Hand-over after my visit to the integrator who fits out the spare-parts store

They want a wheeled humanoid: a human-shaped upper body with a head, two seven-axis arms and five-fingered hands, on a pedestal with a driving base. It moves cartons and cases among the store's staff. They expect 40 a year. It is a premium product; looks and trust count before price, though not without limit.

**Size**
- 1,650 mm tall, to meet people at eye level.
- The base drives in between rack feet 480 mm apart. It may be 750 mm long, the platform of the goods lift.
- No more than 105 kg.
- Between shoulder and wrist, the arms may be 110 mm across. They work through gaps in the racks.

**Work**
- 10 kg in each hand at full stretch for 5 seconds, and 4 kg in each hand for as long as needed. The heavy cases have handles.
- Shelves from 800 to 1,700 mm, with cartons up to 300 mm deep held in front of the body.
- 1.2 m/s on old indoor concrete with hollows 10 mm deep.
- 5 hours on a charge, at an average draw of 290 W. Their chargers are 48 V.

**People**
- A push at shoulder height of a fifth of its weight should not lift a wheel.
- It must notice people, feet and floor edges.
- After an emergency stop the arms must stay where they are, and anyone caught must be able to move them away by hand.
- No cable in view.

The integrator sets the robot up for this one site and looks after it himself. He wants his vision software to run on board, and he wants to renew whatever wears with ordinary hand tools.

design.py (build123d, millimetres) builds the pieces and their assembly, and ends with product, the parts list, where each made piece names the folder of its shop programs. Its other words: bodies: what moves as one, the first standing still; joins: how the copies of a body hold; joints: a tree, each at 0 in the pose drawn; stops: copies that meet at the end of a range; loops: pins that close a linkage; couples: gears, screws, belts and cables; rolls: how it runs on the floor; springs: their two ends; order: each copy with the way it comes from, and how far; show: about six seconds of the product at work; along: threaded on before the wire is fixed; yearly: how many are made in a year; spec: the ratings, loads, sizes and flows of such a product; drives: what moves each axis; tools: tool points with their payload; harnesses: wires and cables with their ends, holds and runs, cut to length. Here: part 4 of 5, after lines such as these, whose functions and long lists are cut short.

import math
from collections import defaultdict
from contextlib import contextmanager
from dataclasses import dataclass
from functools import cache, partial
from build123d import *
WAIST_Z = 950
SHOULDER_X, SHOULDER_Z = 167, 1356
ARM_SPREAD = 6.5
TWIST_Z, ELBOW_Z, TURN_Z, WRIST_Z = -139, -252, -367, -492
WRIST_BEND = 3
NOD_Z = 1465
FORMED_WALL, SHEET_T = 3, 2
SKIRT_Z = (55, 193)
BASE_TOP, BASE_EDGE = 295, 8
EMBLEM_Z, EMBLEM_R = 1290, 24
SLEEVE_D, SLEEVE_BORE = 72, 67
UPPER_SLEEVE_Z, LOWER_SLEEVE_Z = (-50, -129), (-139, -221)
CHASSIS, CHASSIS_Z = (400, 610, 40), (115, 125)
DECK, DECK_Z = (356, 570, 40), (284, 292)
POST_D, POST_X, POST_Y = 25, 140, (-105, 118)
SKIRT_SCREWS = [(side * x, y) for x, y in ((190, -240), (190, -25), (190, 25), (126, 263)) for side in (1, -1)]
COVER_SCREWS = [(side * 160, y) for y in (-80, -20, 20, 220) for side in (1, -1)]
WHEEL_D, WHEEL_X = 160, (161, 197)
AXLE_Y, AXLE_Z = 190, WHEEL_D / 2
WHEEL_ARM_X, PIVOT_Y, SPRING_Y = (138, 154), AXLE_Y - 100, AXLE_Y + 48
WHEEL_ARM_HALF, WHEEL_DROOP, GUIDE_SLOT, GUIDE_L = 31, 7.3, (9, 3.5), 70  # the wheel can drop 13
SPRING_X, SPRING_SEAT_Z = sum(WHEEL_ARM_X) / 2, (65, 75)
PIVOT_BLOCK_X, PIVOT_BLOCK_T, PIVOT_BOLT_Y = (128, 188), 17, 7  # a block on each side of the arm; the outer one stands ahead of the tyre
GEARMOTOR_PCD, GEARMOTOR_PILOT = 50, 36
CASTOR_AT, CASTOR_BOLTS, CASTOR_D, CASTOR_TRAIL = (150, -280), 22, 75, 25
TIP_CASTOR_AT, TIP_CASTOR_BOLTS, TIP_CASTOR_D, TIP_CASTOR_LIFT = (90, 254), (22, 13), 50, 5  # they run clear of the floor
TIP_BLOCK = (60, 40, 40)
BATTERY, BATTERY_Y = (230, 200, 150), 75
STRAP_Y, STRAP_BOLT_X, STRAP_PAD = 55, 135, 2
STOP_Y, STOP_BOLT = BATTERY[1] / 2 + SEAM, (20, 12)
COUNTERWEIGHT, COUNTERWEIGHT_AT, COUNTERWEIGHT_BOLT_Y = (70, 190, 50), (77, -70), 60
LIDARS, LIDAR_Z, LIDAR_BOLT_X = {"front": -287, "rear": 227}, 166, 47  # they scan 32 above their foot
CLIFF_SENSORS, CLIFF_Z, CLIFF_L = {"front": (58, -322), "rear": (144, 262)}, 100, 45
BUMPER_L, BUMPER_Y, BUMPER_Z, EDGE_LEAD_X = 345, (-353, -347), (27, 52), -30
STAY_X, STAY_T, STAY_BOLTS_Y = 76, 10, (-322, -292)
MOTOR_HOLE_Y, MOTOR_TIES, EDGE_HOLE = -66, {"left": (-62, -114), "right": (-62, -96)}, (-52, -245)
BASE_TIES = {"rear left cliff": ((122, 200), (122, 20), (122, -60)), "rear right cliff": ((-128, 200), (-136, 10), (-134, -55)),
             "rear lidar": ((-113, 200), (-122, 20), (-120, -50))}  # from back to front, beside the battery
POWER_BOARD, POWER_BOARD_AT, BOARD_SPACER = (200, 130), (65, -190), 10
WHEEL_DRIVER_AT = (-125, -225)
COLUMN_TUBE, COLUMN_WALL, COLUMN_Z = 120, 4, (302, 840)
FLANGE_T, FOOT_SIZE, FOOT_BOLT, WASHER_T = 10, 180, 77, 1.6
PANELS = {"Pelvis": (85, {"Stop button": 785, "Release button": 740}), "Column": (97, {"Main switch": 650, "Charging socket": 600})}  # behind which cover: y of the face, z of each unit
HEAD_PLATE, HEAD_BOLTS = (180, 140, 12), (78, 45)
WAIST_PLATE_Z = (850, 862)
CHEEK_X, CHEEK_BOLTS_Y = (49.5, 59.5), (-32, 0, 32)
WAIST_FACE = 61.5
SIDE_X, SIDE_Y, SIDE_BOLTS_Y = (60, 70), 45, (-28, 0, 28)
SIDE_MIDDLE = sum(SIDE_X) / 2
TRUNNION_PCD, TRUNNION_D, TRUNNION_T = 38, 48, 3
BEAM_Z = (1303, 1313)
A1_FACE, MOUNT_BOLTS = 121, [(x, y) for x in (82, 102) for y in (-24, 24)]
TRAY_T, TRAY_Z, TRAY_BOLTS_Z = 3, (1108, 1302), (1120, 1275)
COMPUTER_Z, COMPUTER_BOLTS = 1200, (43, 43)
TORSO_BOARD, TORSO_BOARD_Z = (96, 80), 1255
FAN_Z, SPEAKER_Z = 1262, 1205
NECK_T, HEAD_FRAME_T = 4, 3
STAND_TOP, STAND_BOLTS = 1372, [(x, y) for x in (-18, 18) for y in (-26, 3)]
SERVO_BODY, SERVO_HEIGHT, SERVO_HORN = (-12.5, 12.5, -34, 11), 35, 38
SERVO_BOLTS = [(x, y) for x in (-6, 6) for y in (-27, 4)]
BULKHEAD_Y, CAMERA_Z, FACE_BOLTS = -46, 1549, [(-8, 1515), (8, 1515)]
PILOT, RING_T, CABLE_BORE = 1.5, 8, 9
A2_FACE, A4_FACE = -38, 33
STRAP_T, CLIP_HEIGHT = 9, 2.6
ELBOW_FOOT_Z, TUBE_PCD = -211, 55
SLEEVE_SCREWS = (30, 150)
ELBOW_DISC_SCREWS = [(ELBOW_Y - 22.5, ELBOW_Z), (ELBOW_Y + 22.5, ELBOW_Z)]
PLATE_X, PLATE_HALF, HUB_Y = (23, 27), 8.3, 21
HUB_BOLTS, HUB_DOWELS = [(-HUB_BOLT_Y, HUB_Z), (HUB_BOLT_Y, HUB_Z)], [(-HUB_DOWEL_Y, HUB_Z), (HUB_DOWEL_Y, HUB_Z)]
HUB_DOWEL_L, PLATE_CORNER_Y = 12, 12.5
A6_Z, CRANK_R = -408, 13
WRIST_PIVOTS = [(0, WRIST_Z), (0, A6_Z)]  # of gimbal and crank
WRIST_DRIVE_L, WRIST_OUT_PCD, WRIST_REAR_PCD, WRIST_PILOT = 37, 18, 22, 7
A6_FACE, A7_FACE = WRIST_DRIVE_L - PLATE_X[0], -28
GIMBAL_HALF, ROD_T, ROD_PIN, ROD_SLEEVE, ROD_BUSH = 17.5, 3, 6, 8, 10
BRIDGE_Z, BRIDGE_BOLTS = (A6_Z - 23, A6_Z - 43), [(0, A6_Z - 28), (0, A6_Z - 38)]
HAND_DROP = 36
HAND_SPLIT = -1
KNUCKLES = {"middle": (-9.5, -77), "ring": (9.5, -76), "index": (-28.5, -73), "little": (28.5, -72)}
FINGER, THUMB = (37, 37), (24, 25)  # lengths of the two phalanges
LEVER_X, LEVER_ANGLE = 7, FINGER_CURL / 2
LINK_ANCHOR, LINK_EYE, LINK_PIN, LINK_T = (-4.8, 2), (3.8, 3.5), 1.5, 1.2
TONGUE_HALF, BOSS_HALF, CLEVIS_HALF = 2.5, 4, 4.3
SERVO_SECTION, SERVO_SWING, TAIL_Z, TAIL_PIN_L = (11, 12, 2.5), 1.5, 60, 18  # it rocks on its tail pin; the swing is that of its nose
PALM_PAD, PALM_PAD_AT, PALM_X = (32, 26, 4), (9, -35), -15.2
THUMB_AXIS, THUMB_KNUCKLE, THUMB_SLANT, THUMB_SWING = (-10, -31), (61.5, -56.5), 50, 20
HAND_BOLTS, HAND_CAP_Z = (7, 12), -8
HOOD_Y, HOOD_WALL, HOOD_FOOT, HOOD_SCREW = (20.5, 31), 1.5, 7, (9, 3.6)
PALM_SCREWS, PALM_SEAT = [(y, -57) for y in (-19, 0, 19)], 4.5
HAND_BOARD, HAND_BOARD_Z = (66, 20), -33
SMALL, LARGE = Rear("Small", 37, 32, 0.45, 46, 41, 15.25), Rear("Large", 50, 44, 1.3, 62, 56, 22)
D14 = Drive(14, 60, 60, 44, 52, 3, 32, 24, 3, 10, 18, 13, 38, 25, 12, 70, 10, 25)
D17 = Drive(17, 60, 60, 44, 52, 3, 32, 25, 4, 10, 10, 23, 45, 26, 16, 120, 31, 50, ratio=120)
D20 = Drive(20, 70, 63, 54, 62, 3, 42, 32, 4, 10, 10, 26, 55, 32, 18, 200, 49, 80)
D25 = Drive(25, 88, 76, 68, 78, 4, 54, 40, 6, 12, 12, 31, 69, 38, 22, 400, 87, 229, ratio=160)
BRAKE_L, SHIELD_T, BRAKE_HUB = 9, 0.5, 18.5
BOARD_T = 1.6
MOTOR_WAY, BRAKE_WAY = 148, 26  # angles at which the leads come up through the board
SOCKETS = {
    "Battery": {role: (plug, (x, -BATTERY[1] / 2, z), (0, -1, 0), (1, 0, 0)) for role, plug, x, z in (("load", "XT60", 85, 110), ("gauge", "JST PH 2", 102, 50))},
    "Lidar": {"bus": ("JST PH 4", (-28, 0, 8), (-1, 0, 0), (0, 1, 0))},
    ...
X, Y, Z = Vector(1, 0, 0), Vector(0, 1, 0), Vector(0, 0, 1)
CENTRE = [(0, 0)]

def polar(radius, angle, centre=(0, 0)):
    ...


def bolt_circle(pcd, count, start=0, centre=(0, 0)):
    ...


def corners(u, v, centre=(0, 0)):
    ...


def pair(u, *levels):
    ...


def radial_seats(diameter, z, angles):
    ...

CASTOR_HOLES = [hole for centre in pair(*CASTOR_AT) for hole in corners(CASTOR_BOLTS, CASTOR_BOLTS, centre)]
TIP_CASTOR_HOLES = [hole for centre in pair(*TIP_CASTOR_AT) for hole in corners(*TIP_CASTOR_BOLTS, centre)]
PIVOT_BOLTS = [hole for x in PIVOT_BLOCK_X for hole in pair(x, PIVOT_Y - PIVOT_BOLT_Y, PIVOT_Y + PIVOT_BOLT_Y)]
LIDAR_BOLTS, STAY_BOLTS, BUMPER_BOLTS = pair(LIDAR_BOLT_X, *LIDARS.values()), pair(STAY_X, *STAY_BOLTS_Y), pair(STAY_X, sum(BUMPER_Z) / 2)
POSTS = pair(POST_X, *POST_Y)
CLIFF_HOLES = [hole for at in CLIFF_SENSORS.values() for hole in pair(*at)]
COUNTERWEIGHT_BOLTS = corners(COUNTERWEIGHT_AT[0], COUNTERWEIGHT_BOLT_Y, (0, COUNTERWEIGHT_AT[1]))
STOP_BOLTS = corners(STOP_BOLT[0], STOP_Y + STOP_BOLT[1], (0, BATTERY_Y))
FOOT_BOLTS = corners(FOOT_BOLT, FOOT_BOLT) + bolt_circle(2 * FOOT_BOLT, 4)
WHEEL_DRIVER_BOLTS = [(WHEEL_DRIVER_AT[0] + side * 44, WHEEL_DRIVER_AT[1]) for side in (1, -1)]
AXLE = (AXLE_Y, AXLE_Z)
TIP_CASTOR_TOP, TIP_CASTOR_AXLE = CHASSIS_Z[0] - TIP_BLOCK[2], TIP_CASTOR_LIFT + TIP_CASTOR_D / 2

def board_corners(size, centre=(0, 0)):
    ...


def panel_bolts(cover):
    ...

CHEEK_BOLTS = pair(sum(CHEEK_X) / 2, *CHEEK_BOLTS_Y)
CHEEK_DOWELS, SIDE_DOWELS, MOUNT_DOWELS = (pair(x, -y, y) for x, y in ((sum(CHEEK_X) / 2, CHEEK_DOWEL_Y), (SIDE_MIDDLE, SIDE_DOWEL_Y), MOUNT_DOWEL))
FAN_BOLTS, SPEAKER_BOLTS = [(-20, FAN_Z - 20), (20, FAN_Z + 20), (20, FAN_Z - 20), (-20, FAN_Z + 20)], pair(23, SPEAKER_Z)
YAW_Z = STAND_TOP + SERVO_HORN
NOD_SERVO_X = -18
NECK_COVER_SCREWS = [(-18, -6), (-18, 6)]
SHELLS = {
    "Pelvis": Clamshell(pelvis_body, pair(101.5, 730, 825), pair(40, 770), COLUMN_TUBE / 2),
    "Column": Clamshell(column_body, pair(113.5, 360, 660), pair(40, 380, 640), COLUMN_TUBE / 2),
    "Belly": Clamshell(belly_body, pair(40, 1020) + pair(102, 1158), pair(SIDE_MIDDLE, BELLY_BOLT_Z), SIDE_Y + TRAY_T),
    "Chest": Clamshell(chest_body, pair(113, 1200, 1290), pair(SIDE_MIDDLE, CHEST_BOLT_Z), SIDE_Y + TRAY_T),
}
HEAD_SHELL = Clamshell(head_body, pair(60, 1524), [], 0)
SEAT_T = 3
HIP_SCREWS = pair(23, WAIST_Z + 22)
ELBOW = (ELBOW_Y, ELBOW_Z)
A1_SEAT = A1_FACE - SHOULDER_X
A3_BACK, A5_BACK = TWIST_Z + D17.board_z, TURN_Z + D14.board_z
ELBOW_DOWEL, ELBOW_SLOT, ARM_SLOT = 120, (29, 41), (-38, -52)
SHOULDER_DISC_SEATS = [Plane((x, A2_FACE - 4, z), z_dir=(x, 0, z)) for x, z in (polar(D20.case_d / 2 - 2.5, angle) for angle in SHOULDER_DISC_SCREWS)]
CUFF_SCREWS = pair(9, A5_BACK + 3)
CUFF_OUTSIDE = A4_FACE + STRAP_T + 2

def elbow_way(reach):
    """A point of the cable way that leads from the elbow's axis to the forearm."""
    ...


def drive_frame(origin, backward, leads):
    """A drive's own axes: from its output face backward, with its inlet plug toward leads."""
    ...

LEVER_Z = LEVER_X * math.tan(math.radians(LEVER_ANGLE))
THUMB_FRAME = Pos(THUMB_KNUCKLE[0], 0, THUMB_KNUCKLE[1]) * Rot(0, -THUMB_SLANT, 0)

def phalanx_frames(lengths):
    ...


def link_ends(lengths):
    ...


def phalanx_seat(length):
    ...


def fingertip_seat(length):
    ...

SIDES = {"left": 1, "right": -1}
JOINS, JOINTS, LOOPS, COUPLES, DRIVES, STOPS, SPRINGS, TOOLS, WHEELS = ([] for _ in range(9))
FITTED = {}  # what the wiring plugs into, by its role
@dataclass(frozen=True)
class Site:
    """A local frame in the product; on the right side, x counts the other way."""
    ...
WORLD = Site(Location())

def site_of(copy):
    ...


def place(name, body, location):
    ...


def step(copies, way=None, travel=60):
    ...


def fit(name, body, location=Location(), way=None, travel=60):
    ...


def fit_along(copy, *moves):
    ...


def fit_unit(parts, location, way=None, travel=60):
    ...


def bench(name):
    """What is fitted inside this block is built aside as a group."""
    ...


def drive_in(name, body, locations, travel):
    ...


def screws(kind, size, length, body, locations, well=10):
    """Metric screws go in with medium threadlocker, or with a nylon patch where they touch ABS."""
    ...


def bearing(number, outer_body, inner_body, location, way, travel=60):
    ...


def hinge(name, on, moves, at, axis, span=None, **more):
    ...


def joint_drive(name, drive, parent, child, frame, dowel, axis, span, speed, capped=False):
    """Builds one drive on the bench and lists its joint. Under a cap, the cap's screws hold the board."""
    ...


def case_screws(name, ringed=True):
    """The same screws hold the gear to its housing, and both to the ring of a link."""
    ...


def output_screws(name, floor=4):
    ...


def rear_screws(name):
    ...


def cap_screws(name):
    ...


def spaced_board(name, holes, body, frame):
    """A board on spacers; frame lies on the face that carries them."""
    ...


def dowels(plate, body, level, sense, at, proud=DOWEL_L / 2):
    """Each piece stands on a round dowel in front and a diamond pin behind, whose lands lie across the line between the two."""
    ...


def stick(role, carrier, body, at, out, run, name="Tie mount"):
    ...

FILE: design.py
def lay_wheel(hand, side):
    site, arm, wheel = Site(Location(), side), f"{hand} wheel arm", f"{hand} wheel"
    out, axle = site.way(X), site.frame((WHEEL_ARM_X[0], *AXLE), X, Z * side)
    blocks = {}
    for name, x, sense in zip(("inner", "outer"), PIVOT_BLOCK_X, (1, -1)):
        with bench(f"{arm} {name} block") as blocks[sense]:
            cheek = fit("Pivot block", "base", Pos(side * x, PIVOT_Y, 0))
            JOINS.extend([bush, cheek, "press"] for bush in drive_in("Pivot bush", "base", site.seats("X", x + sense * PIVOT_BLOCK_T / 2, sense, [(PIVOT_Y, AXLE_Z)]), 25))
    with bench(arm) as group:
        lever = fit("Wheel arm", arm, Pos(side * SPRING_X, 0, 0))
        JOINS.append([fit("Pivot axle", arm, site.frame((0, PIVOT_Y, AXLE_Z), X, Z), out), lever, "press"])
        pad = fit("Bump pad", arm, Pos(side * SPRING_X, AXLE_Y, AXLE_Z + WHEEL_ARM_HALF), Z)
        JOINS.append([pad, lever, "glue"])
        motor, shaft = fit_unit({"Gearmotor": arm, "Gearmotor shaft": wheel}, axle, -out)
        screws("Cap", 5, 25, arm, site.seats("X", WHEEL_ARM_X[1], 1, bolt_circle(GEARMOTOR_PCD, 4, 45, AXLE)))
        tyre = fit("Drive wheel", wheel, site.frame((WHEEL_X[0], *AXLE), X, Z * side), out)
        fit("Wheel washer", wheel, site.frame((WHEEL_X[1] - 8, *AXLE), X, Z), out)
        screws("Cap", 5, 12, wheel, site.seats("X", WHEEL_X[1] - 6, 1, [AXLE]))
        for sense, bushed in blocks.items():
            step([bushed], out * -sense, 40)
    seat = site.point((SPRING_X, SPRING_Y, SPRING_SEAT_Z[1]))
    spring = fit("Wheel spring", "base", Pos(seat), -Z)
    step([group], -Z, 120)
    screws("Cap", 6, 20, "base", site.seats("Z", CHASSIS_Z[1], 1, PIVOT_BOLTS[::2]))
    (guide,) = drive_in("Spring guide screw", "base", site.seats("Z", CHASSIS_Z[0] - GUIDE_L, -1, [(SPRING_X, SPRING_Y)]), 90)
    hinge(arm, "base", arm, site.point((SPRING_X, PIVOT_Y, AXLE_Z)), X, (-WHEEL_DROOP, 0))
    hinge(wheel, arm, wheel, axle.position, X)
    STOPS.extend([{"joint": arm, "at": -WHEEL_DROOP, "between": [lever, guide]}, {"joint": arm, "at": 0, "between": [pad, "Chassis-1"]}])
    SPRINGS.append({"copy": spring, "from": [arm, list(seat)], "to": ["base", [seat.X, seat.Y, CHASSIS_Z[0]]]})
    DRIVES.append({"joint": wheel, "by": [motor, shaft], "rated": 11, "peak": 25, "speed": 1000, "brake": True})
    WHEELS.append([wheel, tyre])
    FITTED[wheel] = motor
    stick(f"{wheel} cable", "Chassis-1", "base", site.point((20, 50, CHASSIS_Z[0])), -Z, Y)
    stick(f"{wheel} lead", "Chassis-1", "base", (*MOTOR_TIES[hand], CHASSIS_Z[1]), Z, X)


def lay_base_sensors():
    """Two lidars see all round, above the wheels. Four cliff sensors watch the floor, and a safety edge leads the castors."""
    bottom, top = CHASSIS_Z
    with bench("bumper") as group:
        bar = fit("Bumper bar", "base")
        step([place("Bumper stay", "base", Pos(side * STAY_X, 0)) for side in (1, -1)], Y)
        screws("Countersunk", 5, 16, "base", WORLD.seats("Y", BUMPER_Y[0], -1, BUMPER_BOLTS))
        JOINS.append([fit("Safety edge", "base", way=-Y), bar, "glue"])
    step([group], -Z)
    screws("Cap", 5, 20, "base", WORLD.seats("Z", top, 1, STAY_BOLTS))
    for end, y in LIDARS.items():
        with bench(f"{end} lidar") as group:
            fit("Lidar bracket", "base", Pos(0, y))
            FITTED[f"{end} lidar"] = fit("Lidar", "base", Pos(0, y, LIDAR_Z), Z)
            screws("Cap", 3, 8, "base", WORLD.seats("Z", LIDAR_Z - SHEET_T, -1, pair(20, y)))
        step([group], Z)
        for hand, at in zip(SIDES, pair(*CLIFF_SENSORS[end])):
            with bench(f"{end} {hand} cliff") as group:
                FITTED[f"{end} {hand} cliff"] = fit("Cliff sensor", "base", Pos(*at, CLIFF_Z))
                fit("Sensor nut", "base", Pos(*at, top), -Z, 40)
            step([group], Z)
    drive_in("Sensor nut", "base", WORLD.seats("Z", bottom, -1, CLIFF_HOLES), 25)
    screws("Cap", 4, 10, "base", WORLD.seats("Z", top + SHEET_T, 1, LIDAR_BOLTS))
    for role, places in BASE_TIES.items():
        for name, at in zip(("back", "middle", "front"), places):
            stick(f"{role} {name}", "Chassis-1", "base", (*at, top), Z, Y)
    stick("safety edge", "Chassis-1", "base", (EDGE_LEAD_X, -295, bottom), -Z, Y)


def lay_base():
    """It stands on two castors, at least 255 ahead of the waist, and on two drive wheels as far behind it as the skirt allows. Only these brake,
    so braking cannot throw it forward. Pushed backward, it comes down on two anti-tip castors before it has leant 5 degrees."""
    # The controller gathers speed at 1 m/s2. It keeps to 0.3 m/s in reverse and wherever the depth camera has not seen the floor, and to 0.1 m/s near legs.
    top = CHASSIS_Z[1]
    fit("Chassis", "base")
    step([place("Post", "base", Pos(x, y, top)) for x, y in POSTS], Z)
    screws("Countersunk", 10, 25, "base", WORLD.seats("Z", CHASSIS_Z[0], -1, POSTS))
    for hand, side in SIDES.items():
        lay_wheel(hand, side)
    for number, (x, y) in enumerate(pair(*CASTOR_AT), 1):
        fork, wheel, axle = f"castor {number}", f"castor wheel {number}", WORLD.frame((x, y + CASTOR_TRAIL, CASTOR_D / 2), X, Z)
        *_, tyre = step([place("Castor plate", "base", Pos(x, y)), place("Castor fork", fork, Pos(x, y)), place("Castor wheel", wheel, axle)], -Z)
        hinge(fork, "base", fork, (x, y, CHASSIS_Z[0] - 8), Z)
        hinge(wheel, fork, wheel, axle.position, X)
        WHEELS.append([wheel, tyre])
    screws("Cap", 6, 12, "base", WORLD.seats("Z", CHASSIS_Z[0] - 4, -1, CASTOR_HOLES), well=110)
    for number, (x, y) in enumerate(pair(*TIP_CASTOR_AT), 1):
        wheel, axle = f"anti-tip wheel {number}", WORLD.frame((x, y, TIP_CASTOR_AXLE), X, Z)
        fit("Anti-tip block", "base", Pos(x, y, TIP_CASTOR_TOP + TIP_BLOCK[2] / 2), -Z, 100)
        step([place("Anti-tip fork", "base", Pos(x, y)), place("Anti-tip wheel", wheel, axle)], -Z)
        hinge(wheel, "base", wheel, axle.position, X)
    screws("Cap", 6, 50, "base", WORLD.seats("Z", TIP_CASTOR_TOP - 3, -1, TIP_CASTOR_HOLES), well=40)
    underside = CHASSIS_Z[0] - COUNTERWEIGHT[2]
    step([place("Counterweight", "base", Pos(x, y, underside + COUNTERWEIGHT[2] / 2)) for x, y in pair(*COUNTERWEIGHT_AT)], -Z)
    drive_in("Washer M8", "base", WORLD.seats("Z", underside, -1, COUNTERWEIGHT_BOLTS), 30)
    screws("Cap", 8, 60, "base", WORLD.seats("Z", underside - WASHER_T, -1, COUNTERWEIGHT_BOLTS))
    lay_base_sensors()
    spaced_board("Power board", board_corners(POWER_BOARD) + CENTRE, "base", Pos(*POWER_BOARD_AT, top))
    fit("Wheel driver", "base", Pos(*WHEEL_DRIVER_AT, top) * Rot(0, 0, 180), Z)
    screws("Cap", 4, 10, "base", WORLD.seats("Z", top + 3, 1, WHEEL_DRIVER_BOLTS))
    fit("Battery", "base", Pos(0, BATTERY_Y, top), Z)
    for turn in (0, 180):
        fit("Battery stop", "base", Pos(0, BATTERY_Y, top) * Rot(0, 0, turn) * Pos(0, STOP_Y), Z, 160)
    screws("Cap", 4, 10, "base", WORLD.seats("Z", top + SHEET_T, 1, STOP_BOLTS), well=150)  # the rear stop's lie behind the deck: without it the battery slides out under its strap
    with bench("strap") as group:
        strap = fit("Battery strap", "base", Pos(0, STRAP_Y, top))
        JOINS.extend([fit("Strap pad", "base", Pos(x, y, top + BATTERY[2]), -Z, 160), strap, "glue"] for x, y in pair(90, STRAP_Y))
    step([group], Z, 160)
    screws("Button", 5, 10, "base", WORLD.seats("Z", top + 2, 1, pair(STRAP_BOLT_X, STRAP_Y)))
    drive_in("Skirt spacer", "base", WORLD.seats("Z", top, 1, SKIRT_SCREWS), 20)
    fit("Deck", "base", way=Z)
    screws("Countersunk", 10, 25, "base", WORLD.seats("Z", DECK_Z[1], 1, POSTS))


def lay_column():
    """Its switches are fitted and its cables tied on the bench, while a hand reaches in from both ends."""
    inside, panels = COLUMN_TUBE / 2 - COLUMN_WALL, {}
    for cover, name in (("Pelvis", "Stop panel"), ("Column", "Switch panel")):
        face, units = PANELS[cover]
        with bench(name.lower()) as panels[cover]:
            fit(name, "base")
            for unit, z in units.items():
                fit(unit, "base", WORLD.frame((0, face, z), Y), Y)
                fit("Panel nut", "base", WORLD.frame((0, face - SHEET_T, z), Y), -Y)
    with bench("column") as group:  # TIG fillet welds all round
        foot = fit("Column foot", "base", Pos(0, 0, DECK_Z[1]))
        tube = fit("Column tube", "base", way=Z)
        JOINS.extend([[tube, foot, "weld"], [fit("Column head", "base", Pos(0, 0, COLUMN_Z[1]), Z), tube, "weld"]])
        for cover, panel in panels.items():
            step([panel], Y)
            screws("Button", 4, 8, "base", WORLD.seats("Y", COLUMN_TUBE / 2 + SHEET_T, 1, panel_bolts(cover)))
        low, high = COLUMN_Z[0] + 50, COLUMN_Z[1] - 60
        for role, side, y, z in (("main switch", 1, -32, low), ("stop foot", -1, -40, low), ("stop head", -1, -40, high - 30), ("trunk foot", -1, -22, low), ("trunk head", -1, -12, high),
                                 ("waist foot", -1, -4, low), ("waist head", -1, 10, high)):
            stick(role, tube, "base", (side * inside, y, z), X * -side, Z)
        for role, x in (("charging", 24), ("release", 6)):
            stick(role, tube, "base", (x, -inside, low), Y, Z)
    step([group], Z)
    drive_in("Washer M8", "base", WORLD.seats("Z", COLUMN_Z[0], 1, FOOT_BOLTS), 30)
    screws("Cap", 8, 20, "base", WORLD.seats("Z", COLUMN_Z[0] + WASHER_T, 1, FOOT_BOLTS))


def lay_torso():
    axis, turn = (0, WAIST_Z), Rot(0, 0, 180)
    # The controller reads the waist's torque from its motor current, and limits lean and reach to 87 N m for lasting work (4 kg in each hand,
    # arms level, 12 degrees) and, forward only, to 184 N m for seconds (10 kg in each hand, 20 degrees). The base would tip at 300.
    drive = joint_drive("waist", D25, "base", "torso", drive_frame((WAIST_FACE, *axis), -X, -Z), -Z, X, (-5, 45), 45)
    with bench("waist yoke") as group:
        dowels(fit("Waist plate", "base"), "base", WAIST_PLATE_Z[1], 1, CHEEK_DOWELS)
        fit("Gear cheek", "base", way=Z)
        step([drive], -X)
        case_screws("waist")
        cheek = fit("Bearing cheek", "base", turn, Z)
        screws("Countersunk", 6, 25, "base", WORLD.seats("Z", WAIST_PLATE_Z[0], -1, CHEEK_BOLTS))
        outer, inner = bearing("6805", "base", "torso", WORLD.frame((-CHEEK_X[1], *axis), X, Z), -X)
    step([group], Z)
    screws("Cap", 8, 20, "base", WORLD.seats("Z", WAIST_PLATE_Z[1], 1, corners(*HEAD_BOLTS)))
    stick("left side", fit("Left torso side", "torso", way=X), "torso", (SIDE_X[1], 0, 1035), X, Z)
    output_screws("waist", SIDE_X[1] - WAIST_FACE)
    stick("right side", fit("Right torso side", "torso", turn, -X), "torso", (-SIDE_X[1], 0, 1035), -X, Z)
    trunnion = fit("Trunnion", "torso", WORLD.frame((TRUNNION_T - SIDE_X[1], *axis), -X, Z), -X)
    screws("Cap", 4, 10, "torso", site_of(trunnion).seats("Z", TRUNNION_T, 1, bolt_circle(TRUNNION_PCD, 4, 45)))
    JOINS.append([outer, cheek, "press"])  # the gear's bearing locates the torso; the trunnion floats in the 6805
    with bench("shoulders") as group:
        beam = fit("Shoulder beam", "torso")
        dowels(beam, "torso", BEAM_Z[0], -1, SIDE_DOWELS)
        dowels(beam, "torso", BEAM_Z[1], 1, MOUNT_DOWELS, proud=7)
        stick("beam", beam, "torso", (32, 0, BEAM_Z[1]), Z, Y)
        for side in SIDES.values():
            site = Site(Location(), side)
            fit("Shoulder mount", "torso", site.frame(), Z)
            screws("Cap", 5, 16, "torso", site.seats("Z", BEAM_Z[0], -1, MOUNT_BOLTS))
    step([group], Z)
    screws("Cap", 6, 20, "torso", WORLD.seats("Z", BEAM_Z[1], 1, pair(SIDE_MIDDLE, *SIDE_BOLTS_Y)))
    for hand, side in SIDES.items():
        frame = drive_frame((side * A1_FACE, 0, SHOULDER_Z), X * -side, Y)
        fit_along(joint_drive(f"{hand} shoulder pitch", D20, "torso", f"{hand} shoulder", frame, -Y, -X, (-50, 180), 120), X * -14 * side, Z * 90)
        case_screws(f"{hand} shoulder pitch")
    front = -SIDE_Y - TRAY_T
    with bench("computer") as group:
        fit("Computer tray", "torso", Pos(0, front))
        fit("Computer", "torso", WORLD.frame((0, -SIDE_Y, COMPUTER_Z), Y), Y)
        screws("Cap", 3, 8, "torso", WORLD.seats("Y", front, -1, corners(*COMPUTER_BOLTS, (0, COMPUTER_Z))))
        fit("Emblem lamp", "torso", WORLD.frame((0, front, EMBLEM_Z), -Y), -Y)
        screws("Cap", 3, 6, "torso", WORLD.seats("Y", front - 2, -1, pair(24, EMBLEM_Z)))
    step([group], -Y, 90)
    fit("Board tray", "torso", Pos(0, SIDE_Y), Y)
    for sense in (1, -1):
        screws("Cap", 4, 12, "torso", WORLD.seats("Y", -front * sense, sense, pair(SIDE_MIDDLE, *TRAY_BOLTS_Z)))
    spaced_board("Torso board", board_corners(TORSO_BOARD), "torso", WORLD.frame((0, -front, TORSO_BOARD_Z), Y, -X))
    for side in SIDES.values():
        site = Site(Location(), side)
        fit("Fan", "torso", site.frame((SIDE_X[1], 0, FAN_Z), X, Y), site.way(X))
        screws("Cap", 3, 20, "torso", site.seats("X", SIDE_X[1] + 10, 1, FAN_BOLTS))
        fit("Speaker", "torso", site.frame((SIDE_X[1], 0, SPEAKER_Z), X, Y), site.way(X))
        screws("Cap", 3, 8, "torso", site.seats("X", SIDE_X[1] + 2, 1, SPEAKER_BOLTS))


def lay_head():
    horn_bolts = bolt_circle(14, 4, 45)
    drive_in("Neck spacer", "torso", WORLD.seats("Z", BEAM_Z[1], 1, STAND_BOLTS), 60)
    with bench("neck plate") as group:
        fit("Neck plate", "torso")
        yaw = fit_unit({"Neck servo": "torso", "Neck servo horn": "neck"}, Pos(0, 0, STAND_TOP), Z)
        screws("Cap", 3, 8, "torso", WORLD.seats("Z", STAND_TOP - NECK_T, -1, SERVO_BOLTS))
    step([group], Z, 100)
    screws("Cap", 4, 10, "torso", WORLD.seats("Z", STAND_TOP, 1, STAND_BOLTS))
    fit("Neck bracket", "neck", way=Z)
    screws("Cap", 2, 6, "neck", WORLD.seats("Z", YAW_Z + NECK_T, 1, horn_bolts))
    fit("Neck cover", "neck", way=Z, travel=80)
    screws("Cap", 3, 6, "neck", WORLD.seats("Z", YAW_Z + NECK_T + SEAT_T, 1, NECK_COVER_SCREWS))
    with bench("head frame") as group:
        fit("Head frame", "head")
        nod = fit_unit({"Neck servo": "head", "Neck servo horn": "neck"}, WORLD.frame((NOD_SERVO_X, 0, NOD_Z), X, -Y), X)
        screws("Cap", 3, 8, "head", site_of(nod[0]).seats("Z", -HEAD_FRAME_T, -1, SERVO_BOLTS))
        fit("Camera", "head", Pos(0, BULKHEAD_Y, CAMERA_Z), -Y)
        screws("Cap", 3, 8, "head", WORLD.seats("Y", BULKHEAD_Y + HEAD_FRAME_T, 1, pair(22.5, CAMERA_Z)))
    step([group], Z)
    screws("Cap", 2, 6, "neck", site_of(nod[0]).seats("Z", SERVO_HORN + NECK_T, 1, horn_bolts))
    hinge("neck yaw", "torso", "neck", (0, 0, YAW_Z), Z, (-70, 70))
    hinge("neck pitch", "neck", "head", (0, 0, NOD_Z), X, (-20, 30))
    DRIVES.extend({"joint": name, "by": by, "rated": 1, "peak": 3, "speed": 120} for name, by in (("neck yaw", yaw), ("neck pitch", nod)))


def lay_shells():
    halves = {"front": -Y, "back": Y}
    for half, way in halves.items():
        fit(f"Skirt {half}", "base", way=way, travel=360)
    screws("Button", 5, 10, "base", WORLD.seats("Z", SKIRT_Z[1], 1, SKIRT_SCREWS))
    for half, way in halves.items():
        with bench(f"base cover {half}") as group:
            cover = fit(f"Base cover {half}", "base")
            JOINS.append([fit(f"Lidar window {half}", "base", way=-Z), cover, "glue"])
        step([group], way, 360)
    screws("Button", 5, 10, "base", WORLD.seats("Z", BASE_TOP, 1, COVER_SCREWS))
    for side in SIDES.values():
        site = Site(Location(), side)
        fit("Hip cap", "torso", site.frame(), site.way(X))
        screws("Cap", 3, 8, "torso", site.seats("X", SIDE_X[1] + SEAT_T, 1, HIP_SCREWS), well=18)
    for name, shell in SHELLS.items():
        body = "base" if name in ("Pelvis", "Column") else "torso"
        fit(f"{name} back", body, way=Y, travel=150)
        screws("Cap", 4, 8 if body == "base" else 12, body, WORLD.seats("Y", shell.frame_y + SEAT_T, 1, shell.mounts), well=50)
        fit(f"{name} front", body, way=-Y, travel=150)
        screws("Tapping", 2.9, 13, body, WORLD.seats("Y", SEAT_T, 1, shell.seams), well=100)
    JOINS.append([fit("Emblem lens", "torso", way=-Y), "Chest front-1", "glue"])
    face = fit("Face shell", "head", way=-Y, travel=100)
    screws("Tapping", 2.9, 13, "head", WORLD.seats("Y", BULKHEAD_Y + HEAD_FRAME_T, 1, FACE_BOLTS))
    JOINS.append([fit("Visor", "head", way=Z), face, "glue"])
    fit("Skull", "head", way=Y)
    screws("Tapping", 2.9, 13, "head", WORLD.seats("Y", SEAT_T, 1, HEAD_SHELL.seams), well=70)


def finger_pin(name, body, frame, way, holder, length=16, travel=17):
    JOINS.append([fit(name, body, frame * Pos(0, length / 2) * Rot(90, 0, 0), way, travel), holder, "press"])


def digit_servo(name, carrier, seat, frame, way, free):
    tail, axis = frame * Pos(LEVER_X, 0, TAIL_Z), Site(frame).way(Y)
    FITTED[name] = fit_unit({"Finger servo": f"{name} servo", "Finger servo rod": f"{name} rod"}, frame, way, 70)
    finger_pin("Tail pin", carrier, tail, axis * free, seat, TAIL_PIN_L, 45)
    hinge(f"{name} servo", carrier, f"{name} servo", tail.position, axis)


def lay_digit(name, kind, lengths, carrier, frame, free):
    """Link and pins go in from the free side, where no finger is yet."""
    site, (servo, rod) = Site(frame), FITTED[name]
    first, second = (frame * local for local in phalanx_frames(lengths))
    anchor, eye = link_ends(lengths)
    tip, link, axis = f"{name} tip", f"{name} link", site.way(Y)
    link_frame = lambda sense: site.frame(anchor + Y * sense * (BOSS_HALF - LINK_T), Y * sense, eye - anchor)
    with bench(tip) as group:
        near = fit(f"{kind} link", link, link_frame(free))
        pins = [fit("Link pin", link, site.frame(end - Y * BOSS_HALF, Y), axis * -free, 15) for end in (anchor, eye)]
        fingertip = fit(f"{kind} tip", tip, second, axis * -free, 20)
    fit_along(group, axis * free * (2 * BOSS_HALF + 0.3), site.way(-Z) * 90)
    far = fit_along(place(f"{kind} link", link, link_frame(-free)), axis * -free * (LINK_T + 0.3), site.way(-X) * 30)
    JOINS.extend([pin, plate, "press"] for pin in pins for plate in (near, far))
    phalanx = fit(f"{kind} phalanx", name, first, Site(second).way(X), 30)
    finger_pin("Finger pin", name, first, axis * free, phalanx)
    finger_pin("Finger pin", name, second, axis * free, phalanx)
    finger_pin("Finger pin", name, frame * Pos(LEVER_X, 0, LEVER_Z), axis * free, phalanx)  # it turns in the rod's steel eye
    JOINS.append([fit("Long pad" if kind == "Finger" else "Short pad", tip, second * fingertip_seat(lengths[1]), Site(second).way(-X), 10), fingertip, "glue"])
    if kind == "Finger":
        JOINS.append([fit("Short pad", name, first * phalanx_seat(lengths[0]), Site(first).way(-X), 10), phalanx, "glue"])
    lever = site.point((LEVER_X, 0, LEVER_Z))
    JOINTS.append({"name": name, "type": "slide", "on": f"{name} servo", "moves": f"{name} rod", "at": list(lever), "axis": list(site.way(-Z)), "range": [0, round(2 * LEVER_Z, 1)]})
    hinge(f"{name} knuckle", carrier, name, frame.position, axis)
    hinge(tip, name, tip, second.position, axis)
    hinge(link, carrier, link, site.point(anchor), axis)
    LOOPS.extend([{"between": [name, f"{name} rod"], "at": list(lever), "axis": list(axis)},
                  {"between": [link, tip], "at": list(site.point(eye)), "axis": list(axis)}])
    DRIVES.append({"joint": name, "by": [servo, rod], "rated": 100, "peak": 150, "speed": 15})


def lay_hand(hand, site):
    body, root, title = f"{hand} hand", f"{hand} thumb root", hand.title()
    inward, up = site.way(-X), site.way(Z)
    swing = site.frame((*THUMB_AXIS, 0), Z, (*polar(1, 270 - THUMB_SWING), 0))
    knuckles = {name: site.frame((HAND_SPLIT, *at)) for name, at in KNUCKLES.items()}
    free = lambda name: site.side * (1 if KNUCKLES[name][0] > 0 else -1)
    # The swing servo and the board are bedded in silicone that peels off for a repair.
    with bench(f"{hand} thumb") as thumb:
        thumb_root = fit("Thumb root", root, swing * THUMB_FRAME)
        digit_servo(f"{hand} thumb", root, thumb_root, swing * THUMB_FRAME, site_of(thumb_root).way(Z), 1)
        lay_digit(f"{hand} thumb", "Thumb", THUMB, root, swing * THUMB_FRAME, 1)
        servo, shaft = step([place("Thumb servo", body, site.frame((*THUMB_AXIS, 0), Z, X * site.side)), place("Thumb servo shaft", root, swing)], -up)
    with bench(body) as group:
        back = fit(f"{title} hand back", body, site.place)
        # The knurled inserts are melted in
        JOINS.extend([insert, back, "press"] for insert in drive_in("Hand insert", body, site.seats("Z", 0, 1, corners(*HAND_BOLTS)), 15))
        for name, frame in knuckles.items():  # the inner two first: their pins pass through the outer pockets
            digit_servo(f"{hand} {name}", body, back, frame, inward, free(name))
        board = fit("Hand board", body, site.frame((HAND_SPLIT, 0, HAND_BOARD_Z), -X, Y * -site.side), inward)
        step([thumb], inward)
        JOINS.append([fit("Finger pin", body, site.frame((*THUMB_AXIS, 0), -Z), up, 20), back, "press"])
        palm = fit(f"{title} palm", body, site.place, inward)
        screws("Tapping", 2.9, 13, body, site.seats("X", HAND_SPLIT - PALM_SEAT, -1, PALM_SCREWS))
        for name, frame in knuckles.items():
            lay_digit(f"{hand} {name}", "Finger", FINGER, body, frame, free(name))
        JOINS.append([fit("Palm pad", body, site.frame((PALM_X, *PALM_PAD_AT), -X, Y), inward, 10), palm, "glue"])
    JOINS.extend([[servo, palm, "glue"], [thumb_root, shaft, "glue"], [board, back, "glue"]])
    hinge(f"{hand} thumb swing", body, root, swing.position, up * -site.side, (-3, 67))
    DRIVES.append({"joint": f"{hand} thumb swing", "by": [servo, shaft], "rated": 0.3, "peak": 0.8, "speed": 200})
    TOOLS.append({"on": palm, "at": list(site.point((-25, 0, -57))), "payload_kg": 10, "payload_seconds": 5, "lasting_kg": 4})  # the 10 kg are hooked or lie on both palms
    FITTED[body] = {"site": site, "board": board, "swing servo": servo}
    return group

def lay_forearm(hand, arm):
    """Everything below the A5 output."""
    forearm, crank, rod, wrist, body = (f"{hand} {name}" for name in ("forearm", "wrist crank", "wrist rod", "wrist", "hand"))
    out, up, back = arm.way(X), arm.way(Z), arm.way(Y)
    centre = Site(arm.place * Pos(0, 0, WRIST_Z), arm.side)
    bent = Site(centre.place * Rot(0, arm.side * WRIST_BEND, 0), arm.side)
    rear_bolts, output_bolts = bolt_circle(WRIST_REAR_PCD, 4, 45), bolt_circle(WRIST_OUT_PCD, 4, 45)
    hand_group = lay_hand(hand, Site(bent.place * Pos(0, 0, -HAND_DROP), arm.side))

    def bushed_plate(name, sense, pivots):
        with bench(f"{forearm} {name} plate") as group:
            plate = fit("Forearm plate", forearm, arm.frame(x=X * sense))
            JOINS.extend([bush, plate, "press"] for bush in drive_in("Wrist bush", forearm, arm.seats("X", sense * PLATE_X[0], sense, pivots), 15))
        return group

    inner_plate, outer_plate = bushed_plate("inner", -1, WRIST_PIVOTS[:1]), bushed_plate("outer", 1, WRIST_PIVOTS)
    with bench(rod) as rod_group:
        link = fit("Wrist rod", rod, centre.frame((GIMBAL_HALF + 0.1, CRANK_R, 0), X, Z))
        JOINS.extend([bush, link, "press"] for bush in drive_in("Rod bush", rod, arm.seats("X", GIMBAL_HALF + 0.1, 1, [(CRANK_R, WRIST_Z), (CRANK_R, A6_Z)]), 15))
    with bench(wrist) as wrist_group:
        step([inner_plate])
        a6 = fit_unit({"Wrist actuator": forearm, "Wrist actuator output": crank}, arm.frame((A6_FACE, 0, A6_Z), -X, Z), out)
        screws("Countersunk", 3, 10, forearm, site_of(a6[0]).seats("Z", WRIST_DRIVE_L + 4, 1, rear_bolts))
        fit("Wrist crank", crank, arm.frame((A6_FACE, 0, A6_Z), X, Y), out)
        screws("Countersunk", 3, 10, crank, site_of(a6[0]).seats("Z", A6_FACE - GIMBAL_HALF, -1, output_bolts))
        fit("Forearm bridge", forearm, arm.place, -back)
        screws("Countersunk", 3, 10, forearm, arm.seats("X", -PLATE_X[1], -1, BRIDGE_BOLTS))
    with bench(f"{forearm} hub") as hub_group:
        hub = fit("Forearm hub", forearm, arm.place)
        for sense in (1, -1):
            JOINS.extend([pin, hub, "press"] for pin in drive_in("Hub dowel", forearm, arm.seats("X", sense * (PLATE_X[1] - HUB_DOWEL_L), sense, HUB_DOWELS), 20))
    step([hub_group], -up)
    output_screws(f"{hand} forearm twist")
    fit_along(wrist_group, out * -5, up * -60)
    screws("Countersunk", 3, 10, forearm, arm.seats("X", -PLATE_X[1], -1, HUB_BOLTS))
    fit("Gimbal", wrist, centre.place, out)
    step([rod_group], out)
    for carrier, z in ((wrist, WRIST_Z), (crank, A6_Z)):
        drive_in("Rod sleeve", carrier, arm.seats("X", GIMBAL_HALF, 1, [(CRANK_R, z)]), 20)
        drive_in("Rod screw", carrier, arm.seats("X", GIMBAL_HALF + ROD_T + 0.2, 1, [(CRANK_R, z)]), 20)
    step([outer_plate], out)
    screws("Countersunk", 3, 10, forearm, arm.seats("X", PLATE_X[1], 1, HUB_BOLTS + BRIDGE_BOLTS))
    fit("Forearm cover", forearm, arm.place, -up, 170)
    screws("Cap", 3, 8, forearm, arm.seats("Y", HUB_Y + SEAT_T, 1, [(0, HUB_BOLTS[0][1])]))
    a7 = step([place("Wrist actuator", wrist, centre.frame((0, A7_FACE, 0), Y, Z)), place("Wrist actuator output", body, bent.frame((0, A7_FACE, 0), Y, Z))], -back)
    screws("Cap", 3, 10, wrist, site_of(a7[0]).seats("Z", WRIST_DRIVE_L + 4, 1, rear_bolts))
    with bench(f"{hand} hand with bracket") as group:
        step([hand_group])
        bracket = fit("Hand bracket", body, bent.place, bent.way(Z))
        JOINS.append([fit("Wrist pilot", body, bent.frame((0, A7_FACE - 5, 0), Y), -back, 10), bracket, "glue"])
        screws("Countersunk", 3, 10, body, bent.seats("Z", 5 - HAND_DROP, 1, corners(*HAND_BOLTS)))
    fit_along(group, back * -2.2, up * -80)
    screws("Countersunk", 3, 10, body, bent.seats("Y", A7_FACE - 5, -1, output_bolts))
    fit("Cable hood", body, FITTED[body]["site"].place, back, 30)
    screws("Tapping", 2.2, 6.5, body, FITTED[body]["site"].seats("Y", HOOD_Y[1], 1, pair(*HOOD_SCREW)))
    hinge(f"{hand} wrist deviation", forearm, wrist, centre.place.position, out * -arm.side, (-45, 45))
    hinge(crank, forearm, crank, arm.point((A6_FACE, 0, A6_Z)), out * -arm.side)
    hinge(rod, crank, rod, arm.point((GIMBAL_HALF, CRANK_R, A6_Z)), out)
    hinge(f"{hand} wrist flexion", wrist, body, centre.place.position, back * arm.side, (-85 - WRIST_BEND, 85 - WRIST_BEND))
    LOOPS.append({"between": [rod, wrist], "at": list(centre.point((GIMBAL_HALF, CRANK_R, 0))), "axis": list(out)})
    DRIVES.extend({"joint": f"{hand} wrist {name}", "by": by, "rated": 5, "peak": 11, "speed": 180, "brake": True} for name, by in (("deviation", a6), ("flexion", a7)))
    FITTED[wrist] = a6[0], a7[0]


def arm_site(side):
    return Site(Pos(side * SHOULDER_X, 0, SHOULDER_Z) * Rot(0, -side * ARM_SPREAD, 0), side)


def lay_arm(hand, side):
    top, arm, title = Site(Pos(side * SHOULDER_X, 0, SHOULDER_Z), side), arm_site(side), hand.title()
    shoulder, upper, lower, cuff, forearm = (f"{hand} {name}" for name in ("shoulder", "upper arm", "elbow link", "cuff", "forearm"))
    roll, twist, elbow, turn = (f"{hand} {name}" for name in ("shoulder roll", "arm twist", "elbow", "forearm twist"))
    out, up = arm.way(X), arm.way(Z)

    bracket = fit("Shoulder bracket", shoulder, top.frame(z=Z * side), top.way(X))
    stick(f"{shoulder} clip", bracket, shoulder, top.point((A1_SEAT + 5, 23.4, 0)), top.way(X), Y, "Cable clip")
    output_screws(f"{hand} shoulder pitch")
    # The range is the drive's; inward, the chest ends the arm's swing just past the vertical
    step([joint_drive(roll, D20, shoulder, upper, drive_frame(top.point((0, A2_FACE, 0)), Y, top.way(-X)), up, Y * -side, (-30 - ARM_SPREAD, 180 - ARM_SPREAD), 120, capped=True)], Y, 100)
    case_screws(roll)
    fit("Shoulder cap", shoulder, top.frame(z=Z * side), Y, 100)
    cap_screws(roll)

    drive = joint_drive(twist, D17, upper, lower, drive_frame(arm.point((0, 0, TWIST_Z)), up, -Y), Y, up * side, (-110, 80), 150)
    with bench(upper) as group:
        step([drive])
        case_screws(twist, ringed=False)
        stick(f"{upper} clip", fit("Arm bracket", upper, arm.place, up), upper, arm.point((0, A2_FACE - 4, -28)), -Y, -up, "Cable clip")
        rear_screws(twist)
    step([group], -Y, 100)
    output_screws(roll)
    fit("Upper sleeve", upper, arm.place, -up, 130)
    screws("Countersunk", 3, 8, upper, arm.on(radial_seats(SLEEVE_D, A3_BACK + RING_T / 2, SLEEVE_SCREWS)))
    fit("Shoulder disc", upper, arm.place, -Y)
    screws("Cap", 2, 8, upper, arm.on(SHOULDER_DISC_SEATS))

    with bench(lower) as group:
        stick(f"{lower} clip", fit(f"{title} elbow yoke", lower, arm.place), lower, arm.point((-16, 15, LOWER_SLEEVE_Z[1])), -up, -out, "Cable clip")
        fit("Arm tube", lower, arm.place, up)
        screws("Cap", 4, 12, lower, arm.seats("Z", ELBOW_FOOT_Z + 6, 1, bolt_circle(TUBE_PCD, 6, 30)))
        fit("Lower sleeve", lower, arm.place, up, 100)
        screws("Countersunk", 3, 8, lower, arm.on(radial_seats(SLEEVE_D, ELBOW_FOOT_Z - 5, (60, 120))))
    step([group], -up)
    output_screws(twist)
    frame = drive_frame(arm.point((A4_FACE, *ELBOW)), -out, Y if side > 0 else up)
    fit_along(joint_drive(elbow, D17, lower, cuff, frame, arm.way((0, *polar(1, ELBOW_DOWEL))), out * -side, (0, 145), 150, capped=True), out * -14, up * -80)
    case_screws(elbow)
    fit_along(place(f"{title} elbow cap", lower, arm.place), out * -68, Y * 90)
    cap_screws(elbow)

    drive = joint_drive(turn, D14, cuff, forearm, drive_frame(arm.point((0, 0, TURN_Z)), up, out), Y, up * side, (-85, 85), 180)
    with bench(cuff) as group:
        step([drive])
        case_screws(turn, ringed=False)
        bracket = fit(f"{title} forearm bracket", cuff, arm.place, up)
        stick(f"{cuff} clip", bracket, cuff, arm.point((A4_FACE + 4, *elbow_way(21.5))), out, arm.way((0, *polar(1, ELBOW_DOWEL + 180))), "Cable clip")
        rear_screws(turn)
    step([group], out, 90)
    output_screws(elbow)
    fit(f"{title} cuff", cuff, arm.place, -up, 110)
    screws("Countersunk", 3, 8, cuff, arm.seats("X", CUFF_OUTSIDE, 1, CUFF_SCREWS))
    fit(f"{title} elbow disc", cuff, arm.place, out)
    screws("Cap", 2, 8, cuff, arm.seats("X", A4_FACE + STRAP_T + 1.8, 1, ELBOW_DISC_SCREWS))
    lay_forearm(hand, arm)


lay_base()
lay_column()
lay_torso()
for hand, side in SIDES.items():
    lay_arm(hand, side)
lay_head()
lay_shells()


# ---------------------------------------------------------------- Wiring
# Rails   48 V 20 A   battery, main fuse and main switch; the charger comes in through a 10 A fuse and an ideal diode, so its socket is dead
#         48 V  3 A   logic: stays on at a stop; feeds the converters of base and computer
#         48 V 18 A   drives: behind two watched relays that the stop button drops, with a brake chopper at 58 V; fused wheels 7.5 A, waist 5 A,
#                     each arm 7.5 A (5 A slow from the torso board on, 2 A from A5 on, neck 1 A); the controller keeps each branch under its fuse
#         24 V  5 A   release: reaches the drive rail through a diode while the release button is held
#         19 V  5 A   torso board: computer, camera and speakers, 3.6 A in all
#         12 V 0.5 A  torso board: fans and lamp
#         12 V  1 A   torso board, from the drive rail: neck servos
#         12 V 0.5 A  power board, twice: relay coils, base controller and cliff sensors; the two lidars
#         12 V 3.5 A  each hand board: five servos of 0.6 A and the thumb's swing, each behind a 1 A fuse
# Loads   waist and A1 to A5: motor and brake on leads to their own driver board, which carries both encoder chips and pulses the brake down to 24 V
#         A1 to A7 and hand: one chain of 48 V and CAN, from board to board through the hollow shafts
#         wheel motors, brakes and absolute encoders: wheel driver
#         stop button: both relay coils, and the base controller, which reports it and waits for a reset
#         cliff sensors, safety edge and the charging socket's pilot: base controller; each halts the wheels
#         lidars and battery gauge: CAN. The robot warns at 20 % and shuts down at 10 %, which keeps a reserve for the release
#         camera: USB of the computer; speakers: its amplifier
# Release Under 36 V a comparator on each driver board locks its bridge with the windings shorted. The hands are told to open, and then the brakes lift:
#         waist and arms can be led away by hand, and sink slowly against their motors. The wheels have release levers
# CAN     three buses of twisted pairs, each with a terminator at both ends: torso board to power board, and torso board to each hand

HARNESSES = []
BUS_COLOURS = {"+48V": "red", "GND": "black", "CANH": "yellow", "CANL": "green"}
CUT_LENGTHS = {  # free length from each end or hold to the next
    "battery": [255], "battery gauge": [245], "main switch": [305, 355], "stop button": [270, 410, 130], "release button": [320, 450], "charging": [340, 320],
    "front lidar": [100], "rear lidar": [115, 195, 75, 180], "safety edge": [110, 155],
    "front left cliff": [145], "front right cliff": [155], "rear left cliff": [95, 190, 85, 150], "rear right cliff": [95, 200, 70, 190],
    "wheel supply": [110], "left wheel motor": [145, 245, 90], "right wheel motor": [145, 205, 135],
    "trunk": [275, 445, 290, 230], "waist feed": [280, 434, 185], "waist CAN": [20, 195, 235], "arm buses": [165],
    "computer": [160], "lamp": [70, 85], "fan": [60], "speaker": [105], "neck yaw": [160], "neck pitch": [178], "camera": [315],
    "Large stator": [50], "Large brake": [27], "Small stator": [45], "Small brake": [22],
    "left arm feed": [115], "right arm feed": [105], "shoulder": [18, 110, 70], "upper arm": [18, 115, 75], "elbow link": [18, 175, 70],
    "left cuff": [18, 105, 60], "right cuff": [18, 105, 65], "forearm": [17, 105], "wrist": [72], "hand": [90],
    "thumb servo": [35], "index servo": [19], "swing servo": [22], "middle servo": [30], "ring servo": [21], "little servo": [15],
}


def on_board(board, ref, **more):
    return {"board": board, "ref": ref, **more}


def on_unit(copy, by, at, out, row, **more):
    """An end on a bought unit, in the unit's own axes."""
    site = site_of(copy)
    return {"on": copy, "by": by, "at": list(site.point(at)), "out": list(site.way(out)), "row": list(site.way(row)), **more}


def in_socket(copy, role, **more):
    by, *seat = SOCKETS[copy.rpartition("-")[0]][role]
    return on_unit(copy, by, *seat, **more)


def clipped(role):
    site = site_of(FITTED[role])
    return {"by": FITTED[role], "at": list(site.point((0, 0, CLIP_HEIGHT))), "along": list(site.way(X))}


def tied(role, bundle, **more):
    site = site_of(FITTED[role])
    return {"tie": FITTED[role], "at": list(site.point((0, 0, 4.2 + bundle / 2))), "along": list(site.way(X)), **more}


def pin_to_pin(*cores, ends="ab"):
    return [[net, f"{ends[0]}.{pin}", f"{ends[1]}.{pin}", wire, amps] for pin, (net, wire, amps) in enumerate(cores, 1)]


def supply(rail, gauge, amps, kind="silicone"):
    return [(rail, f"AWG{gauge} {kind} red", amps), ("GND", f"AWG{gauge} {kind} black", amps)]


def can_pair(name="{0}"):
    return [(name.format(net), f"AWG26 silicone {BUS_COLOURS[net]}", 0.05) for net in ("CANH", "CANL")]


def bus(rail, gauge, amps, ends="ab", can="{0}", kind="silicone"):
    return pin_to_pin(*supply(rail, gauge, amps, kind), *can_pair(can), ends=ends)


def harness(name, after, start, way, end, wires=(), cover=None, cut=None, **more):
    """From end a to end b; way lists the points where the fitter leads it, and its holds."""
    lengths, holds = iter(CUT_LENGTHS.get(cut or name) or CUT_LENGTHS[name.partition(" ")[2]]), {}
    via = ["a", next(lengths)]
    for item in way:
        if isinstance(item, dict):
            holds[f"hold {len(holds) + 1}"] = item
            via += [f"hold {len(holds)}", next(lengths)]
        else:
            via.append(list(item))
    HARNESSES.append({"name": name, "after": after, "ends": {"a": start, "b": end}, "holds": holds, "runs": [{"via": [*via, "b"], **({"cover": cover} if cover else {})}], "wires": list(wires), **more})


def bus_in(name):
    return on_board(FITTED[name]["board"], "J1", out=list(FITTED[name]["site"].way(-X)))


def bus_out(name):
    """A terminal block: the lead through a joint is a wearing part, and is renewed with a screwdriver."""
    return on_board(FITTED[name]["board"], "J2", by="screw", out=list(FITTED[name]["site"].way(Y)), after=FITTED[name]["board"])


def can_cable():
    """CAN through an arm's joint: two thin-walled AWG26 wires, laid up as a pair."""
    cores = [[net, str(pin), str(pin), BUS_COLOURS[net], 0.05] for pin, net in enumerate(("CANH", "CANL"), 3)]
    return [{"kind": "2x0.14 twisted pair PTFE robot cable", "d": 1.6, "from": "a", "to": "b", "cores": cores}]


def through_drive(name):
    """From the bus terminal to the grommet in the board's bore, and down the cable tube to the output face. The fine-stranded wires lie loose
    and parallel in the tube, so that each turns by itself, and are clipped with the joint in the middle of its range."""
    site, grommet, top = FITTED[name]["site"], FITTED[name]["grommet"], FITTED[name]["drive"].board_z + BOARD_T
    grip = {"by": grommet, "at": list(site.point((0, 0, top - BOARD_T / 2))), "along": list(site.way(-Z))}
    return [site.point((0.7, -4.5, top + 6.5)), grip, site.point((0, 0, top / 2)), site.point((0, 0, 2))]


def wire_drive(name):
    joint = FITTED[name]
    drive, site, board = joint["drive"], joint["site"], joint["board"]
    rear, top = drive.rear, drive.board_z + BOARD_T
    phases = [(phase, f"AWG{18 if drive is D25 else 20 if rear is LARGE else 24} PTFE {colour}", round(drive.watts / 60, 1)) for phase, colour in zip("UVW", ("brown", "black", "grey"))]
    coil = [(net, "AWG26 PTFE blue", 0.1) for net in ("+48V", "BRAKE")]
    for unit, ref, angle, z, cores in (("stator", "J3", MOTOR_WAY, drive.stack[1] + 2, phases), ("brake", "J4", BRAKE_WAY, BRAKE_L, coil)):
        x, y = polar(rear.lead_r + 1, angle)
        lead = on_unit(joint[unit], "lead", (*polar(rear.lead_r + 0.5, angle), z), Z, (*polar(1, angle + 90), 0), pitch=1)
        harness(f"{name} {unit}", board, lead, [site.point((x, y, top - 1)), site.point((x, y / 2, top + y / 2 + 1))], on_board(board, ref, out=list(site.way(Z))), pin_to_pin(*cores),
                cut=f"{rear.name} {unit}")


def wire_base():
    power, driver, on_bench = FITTED["Power board"], "Wheel driver-1", FITTED["release"]
    terminal = lambda unit, by, pitch: on_unit(f"{unit}-1", by, (0, 0, -32), -Z, X, pitch=pitch)
    below = lambda ref, **more: on_board(power, ref, after="@column", **more)
    harness("battery", "@strap", in_socket("Battery-1", "load"), [(90, -85, 235), (120, -190, 225)], on_board(power, "J1"), pin_to_pin(*supply("BATTERY", 12, 20)[::-1]))
    harness("battery gauge", "@strap", in_socket("Battery-1", "gauge"), [(150, -100, 172), (162, -200, 168)], on_board(power, "J16"), pin_to_pin(*can_pair()), "twisted")
    harness("main switch", on_bench, below("J2", keyed="opposite gender to the battery's"), [(135, -140, 215), (60, -60, 260), (44, -38, 295), tied("main switch", 8), (35, 0, 560), (5, 25, 640)],
            terminal("Main switch", "ferrule", 9), pin_to_pin(*[(net, "AWG12 silicone red", 20) for net in ("FUSED", "ON48")]))
    harness("stop button", on_bench, below("J3"), [(-30, -120, 210), (-44, -48, 272), tied("stop foot", 5), tied("stop head", 5), (-20, -10, 785)], terminal("Stop button", "ferrule", 4),
            pin_to_pin(*[(net, "AWG22 orange", 0.1) for net in ("+12V", "STOP1", "+12V", "STOP2")]), "sleeve")
    harness("release button", on_bench, below("J9"), [(120, -115, 185), (20, -60, 240), (6, -44, 290), tied("release", 4), (-10, -35, 600), (-4, 5, 730)], terminal("Release button", "ferrule", 6),
            pin_to_pin(*[(net, "AWG20 silicone orange", 2.2) for net in ("BUTTON48", "RELEASE48")]), "twisted")
    harness("charging", on_bench, below("J8"), [(100, -190, 195), (40, -75, 238), (24, -44, 290), tied("charging", 6), (18, -30, 530), (3, 20, 595)], terminal("Charging socket", "solder", 5),
            pin_to_pin(*supply("CHARGE", 16, 7.5), ("PILOT", "AWG22 silicone white", 0.01)))
    harness("wheel supply", "@strap", on_board(power, "J6", keyed="black housing"), [(-30, -202, 185), (-45, -200, 160), (-58, -200, 143)], in_socket(driver, "supply", keyed="black housing"), bus("WHEELS48", 16, 7.5), "twisted")
    lines = (("+5V", "red"), ("GND", "black"), ("CLOCK+", "white"), ("CLOCK-", "brown"), ("DATA+", "green"), ("DATA-", "yellow"), ("SCREEN", "grey"))  # the last is the drain wire
    encoder = [[net, str(pin), str(pin), colour, 0.05] for pin, (net, colour) in enumerate(lines, 6)]
    cores = [(f"WHEEL_{phase}", f"AWG18 silicone {colour}", 4) for phase, colour in zip("UVW", ("brown", "black", "grey"))] + [(net, "AWG24 silicone blue", 0.2) for net in ("BRAKE+", "BRAKE-")]
    for hand, side in SIDES.items():
        way = [(side * 26, AXLE_Y - 80, 88), tied(f"{hand} wheel cable", 8), (side * 17, MOTOR_HOLE_Y + 26, 107), (side * 14, MOTOR_HOLE_Y, 122),
               (side * 8 - 22, MOTOR_TIES[hand][1] + 10, 137), tied(f"{hand} wheel lead", 8), (WHEEL_DRIVER_AT[0] + 10 + side * 18, -130, 139)]
        harness(f"{hand} wheel motor", "@strap", on_unit(FITTED[f"{hand} wheel"], "lead", (0, 28, -106), Y, Z, pitch=1), way, in_socket(driver, hand), pin_to_pin(*cores), "braid",
                cables=[{"kind": "7x0.08 screened robot cable in twisted pairs", "d": 4, "from": "a", "to": "b", "cores": encoder}])


def wire_base_sensors():
    socket = lambda ref: on_board(FITTED["Power board"], ref, keyed="numbered label")
    beside_battery = lambda role, x, z: [tied(f"{role} back", 3), (x, POST_Y[1], z), (x, STRAP_Y, z), tied(f"{role} middle", 3), tied(f"{role} front", 3)]
    cable = lambda *nets: [{"kind": f"{len(nets)}x0.14 sensor cable", "d": 3, "from": "a", "to": "b",
                            "cores": [[net, str(pin), str(pin), colour, 0.03] for pin, (net, colour) in enumerate(zip(nets, ("brown", "blue", "black")), 1)]}]
    for role, ref, way in (("front lidar", "J7", [(-52, -275, 174), (-36, -246, 172)]),
                           ("rear lidar", "J10", [(-85, 230, 155), *beside_battery("rear lidar", -121, 138), (-85, -85, 160), (-25, -120, 172)])):
        harness(role, "@strap", in_socket(FITTED[role], "bus"), way, socket(ref), bus("+12V_LIDAR", 26, 0.25), "twisted")
    ways = {"front left cliff": [(68, -316, 166), (122, -262, 172)], "front right cliff": [(-62, -312, 164), (-50, -275, 160), (-26, -256, 168)],
            "rear left cliff": [(138, 250, 165), *beside_battery("rear left cliff", 123, 131), (119, POST_Y[0], 150), (145, -135, 170)],
            "rear right cliff": [(-139, 250, 165), *beside_battery("rear right cliff", -124, 131), (-118, -92, 145), (-100, -120, 160), (-35, -132, 170)]}
    for number, (role, way) in enumerate(ways.items(), 1):
        harness(role, "@strap", on_unit(FITTED[role], "lead", (0, 0, CLIFF_L), Z, X, pitch=1), way, socket(f"J{10 + number}"), cables=cable("+12V", "GND", f"CLIFF{number}"))
    harness("safety edge", "@strap", on_unit("Safety edge-1", "lead", (EDGE_LEAD_X, BUMPER_Y[0], sum(BUMPER_Z) / 2), Y, X, pitch=1),
            [(EDGE_LEAD_X, -330, 52), (EDGE_LEAD_X, -320, 97), tied("safety edge", 3), (-44, -260, 104), (*EDGE_HOLE, 120), (-42, -230, 168)], socket("J15"), cables=cable("EDGE", "GND"))
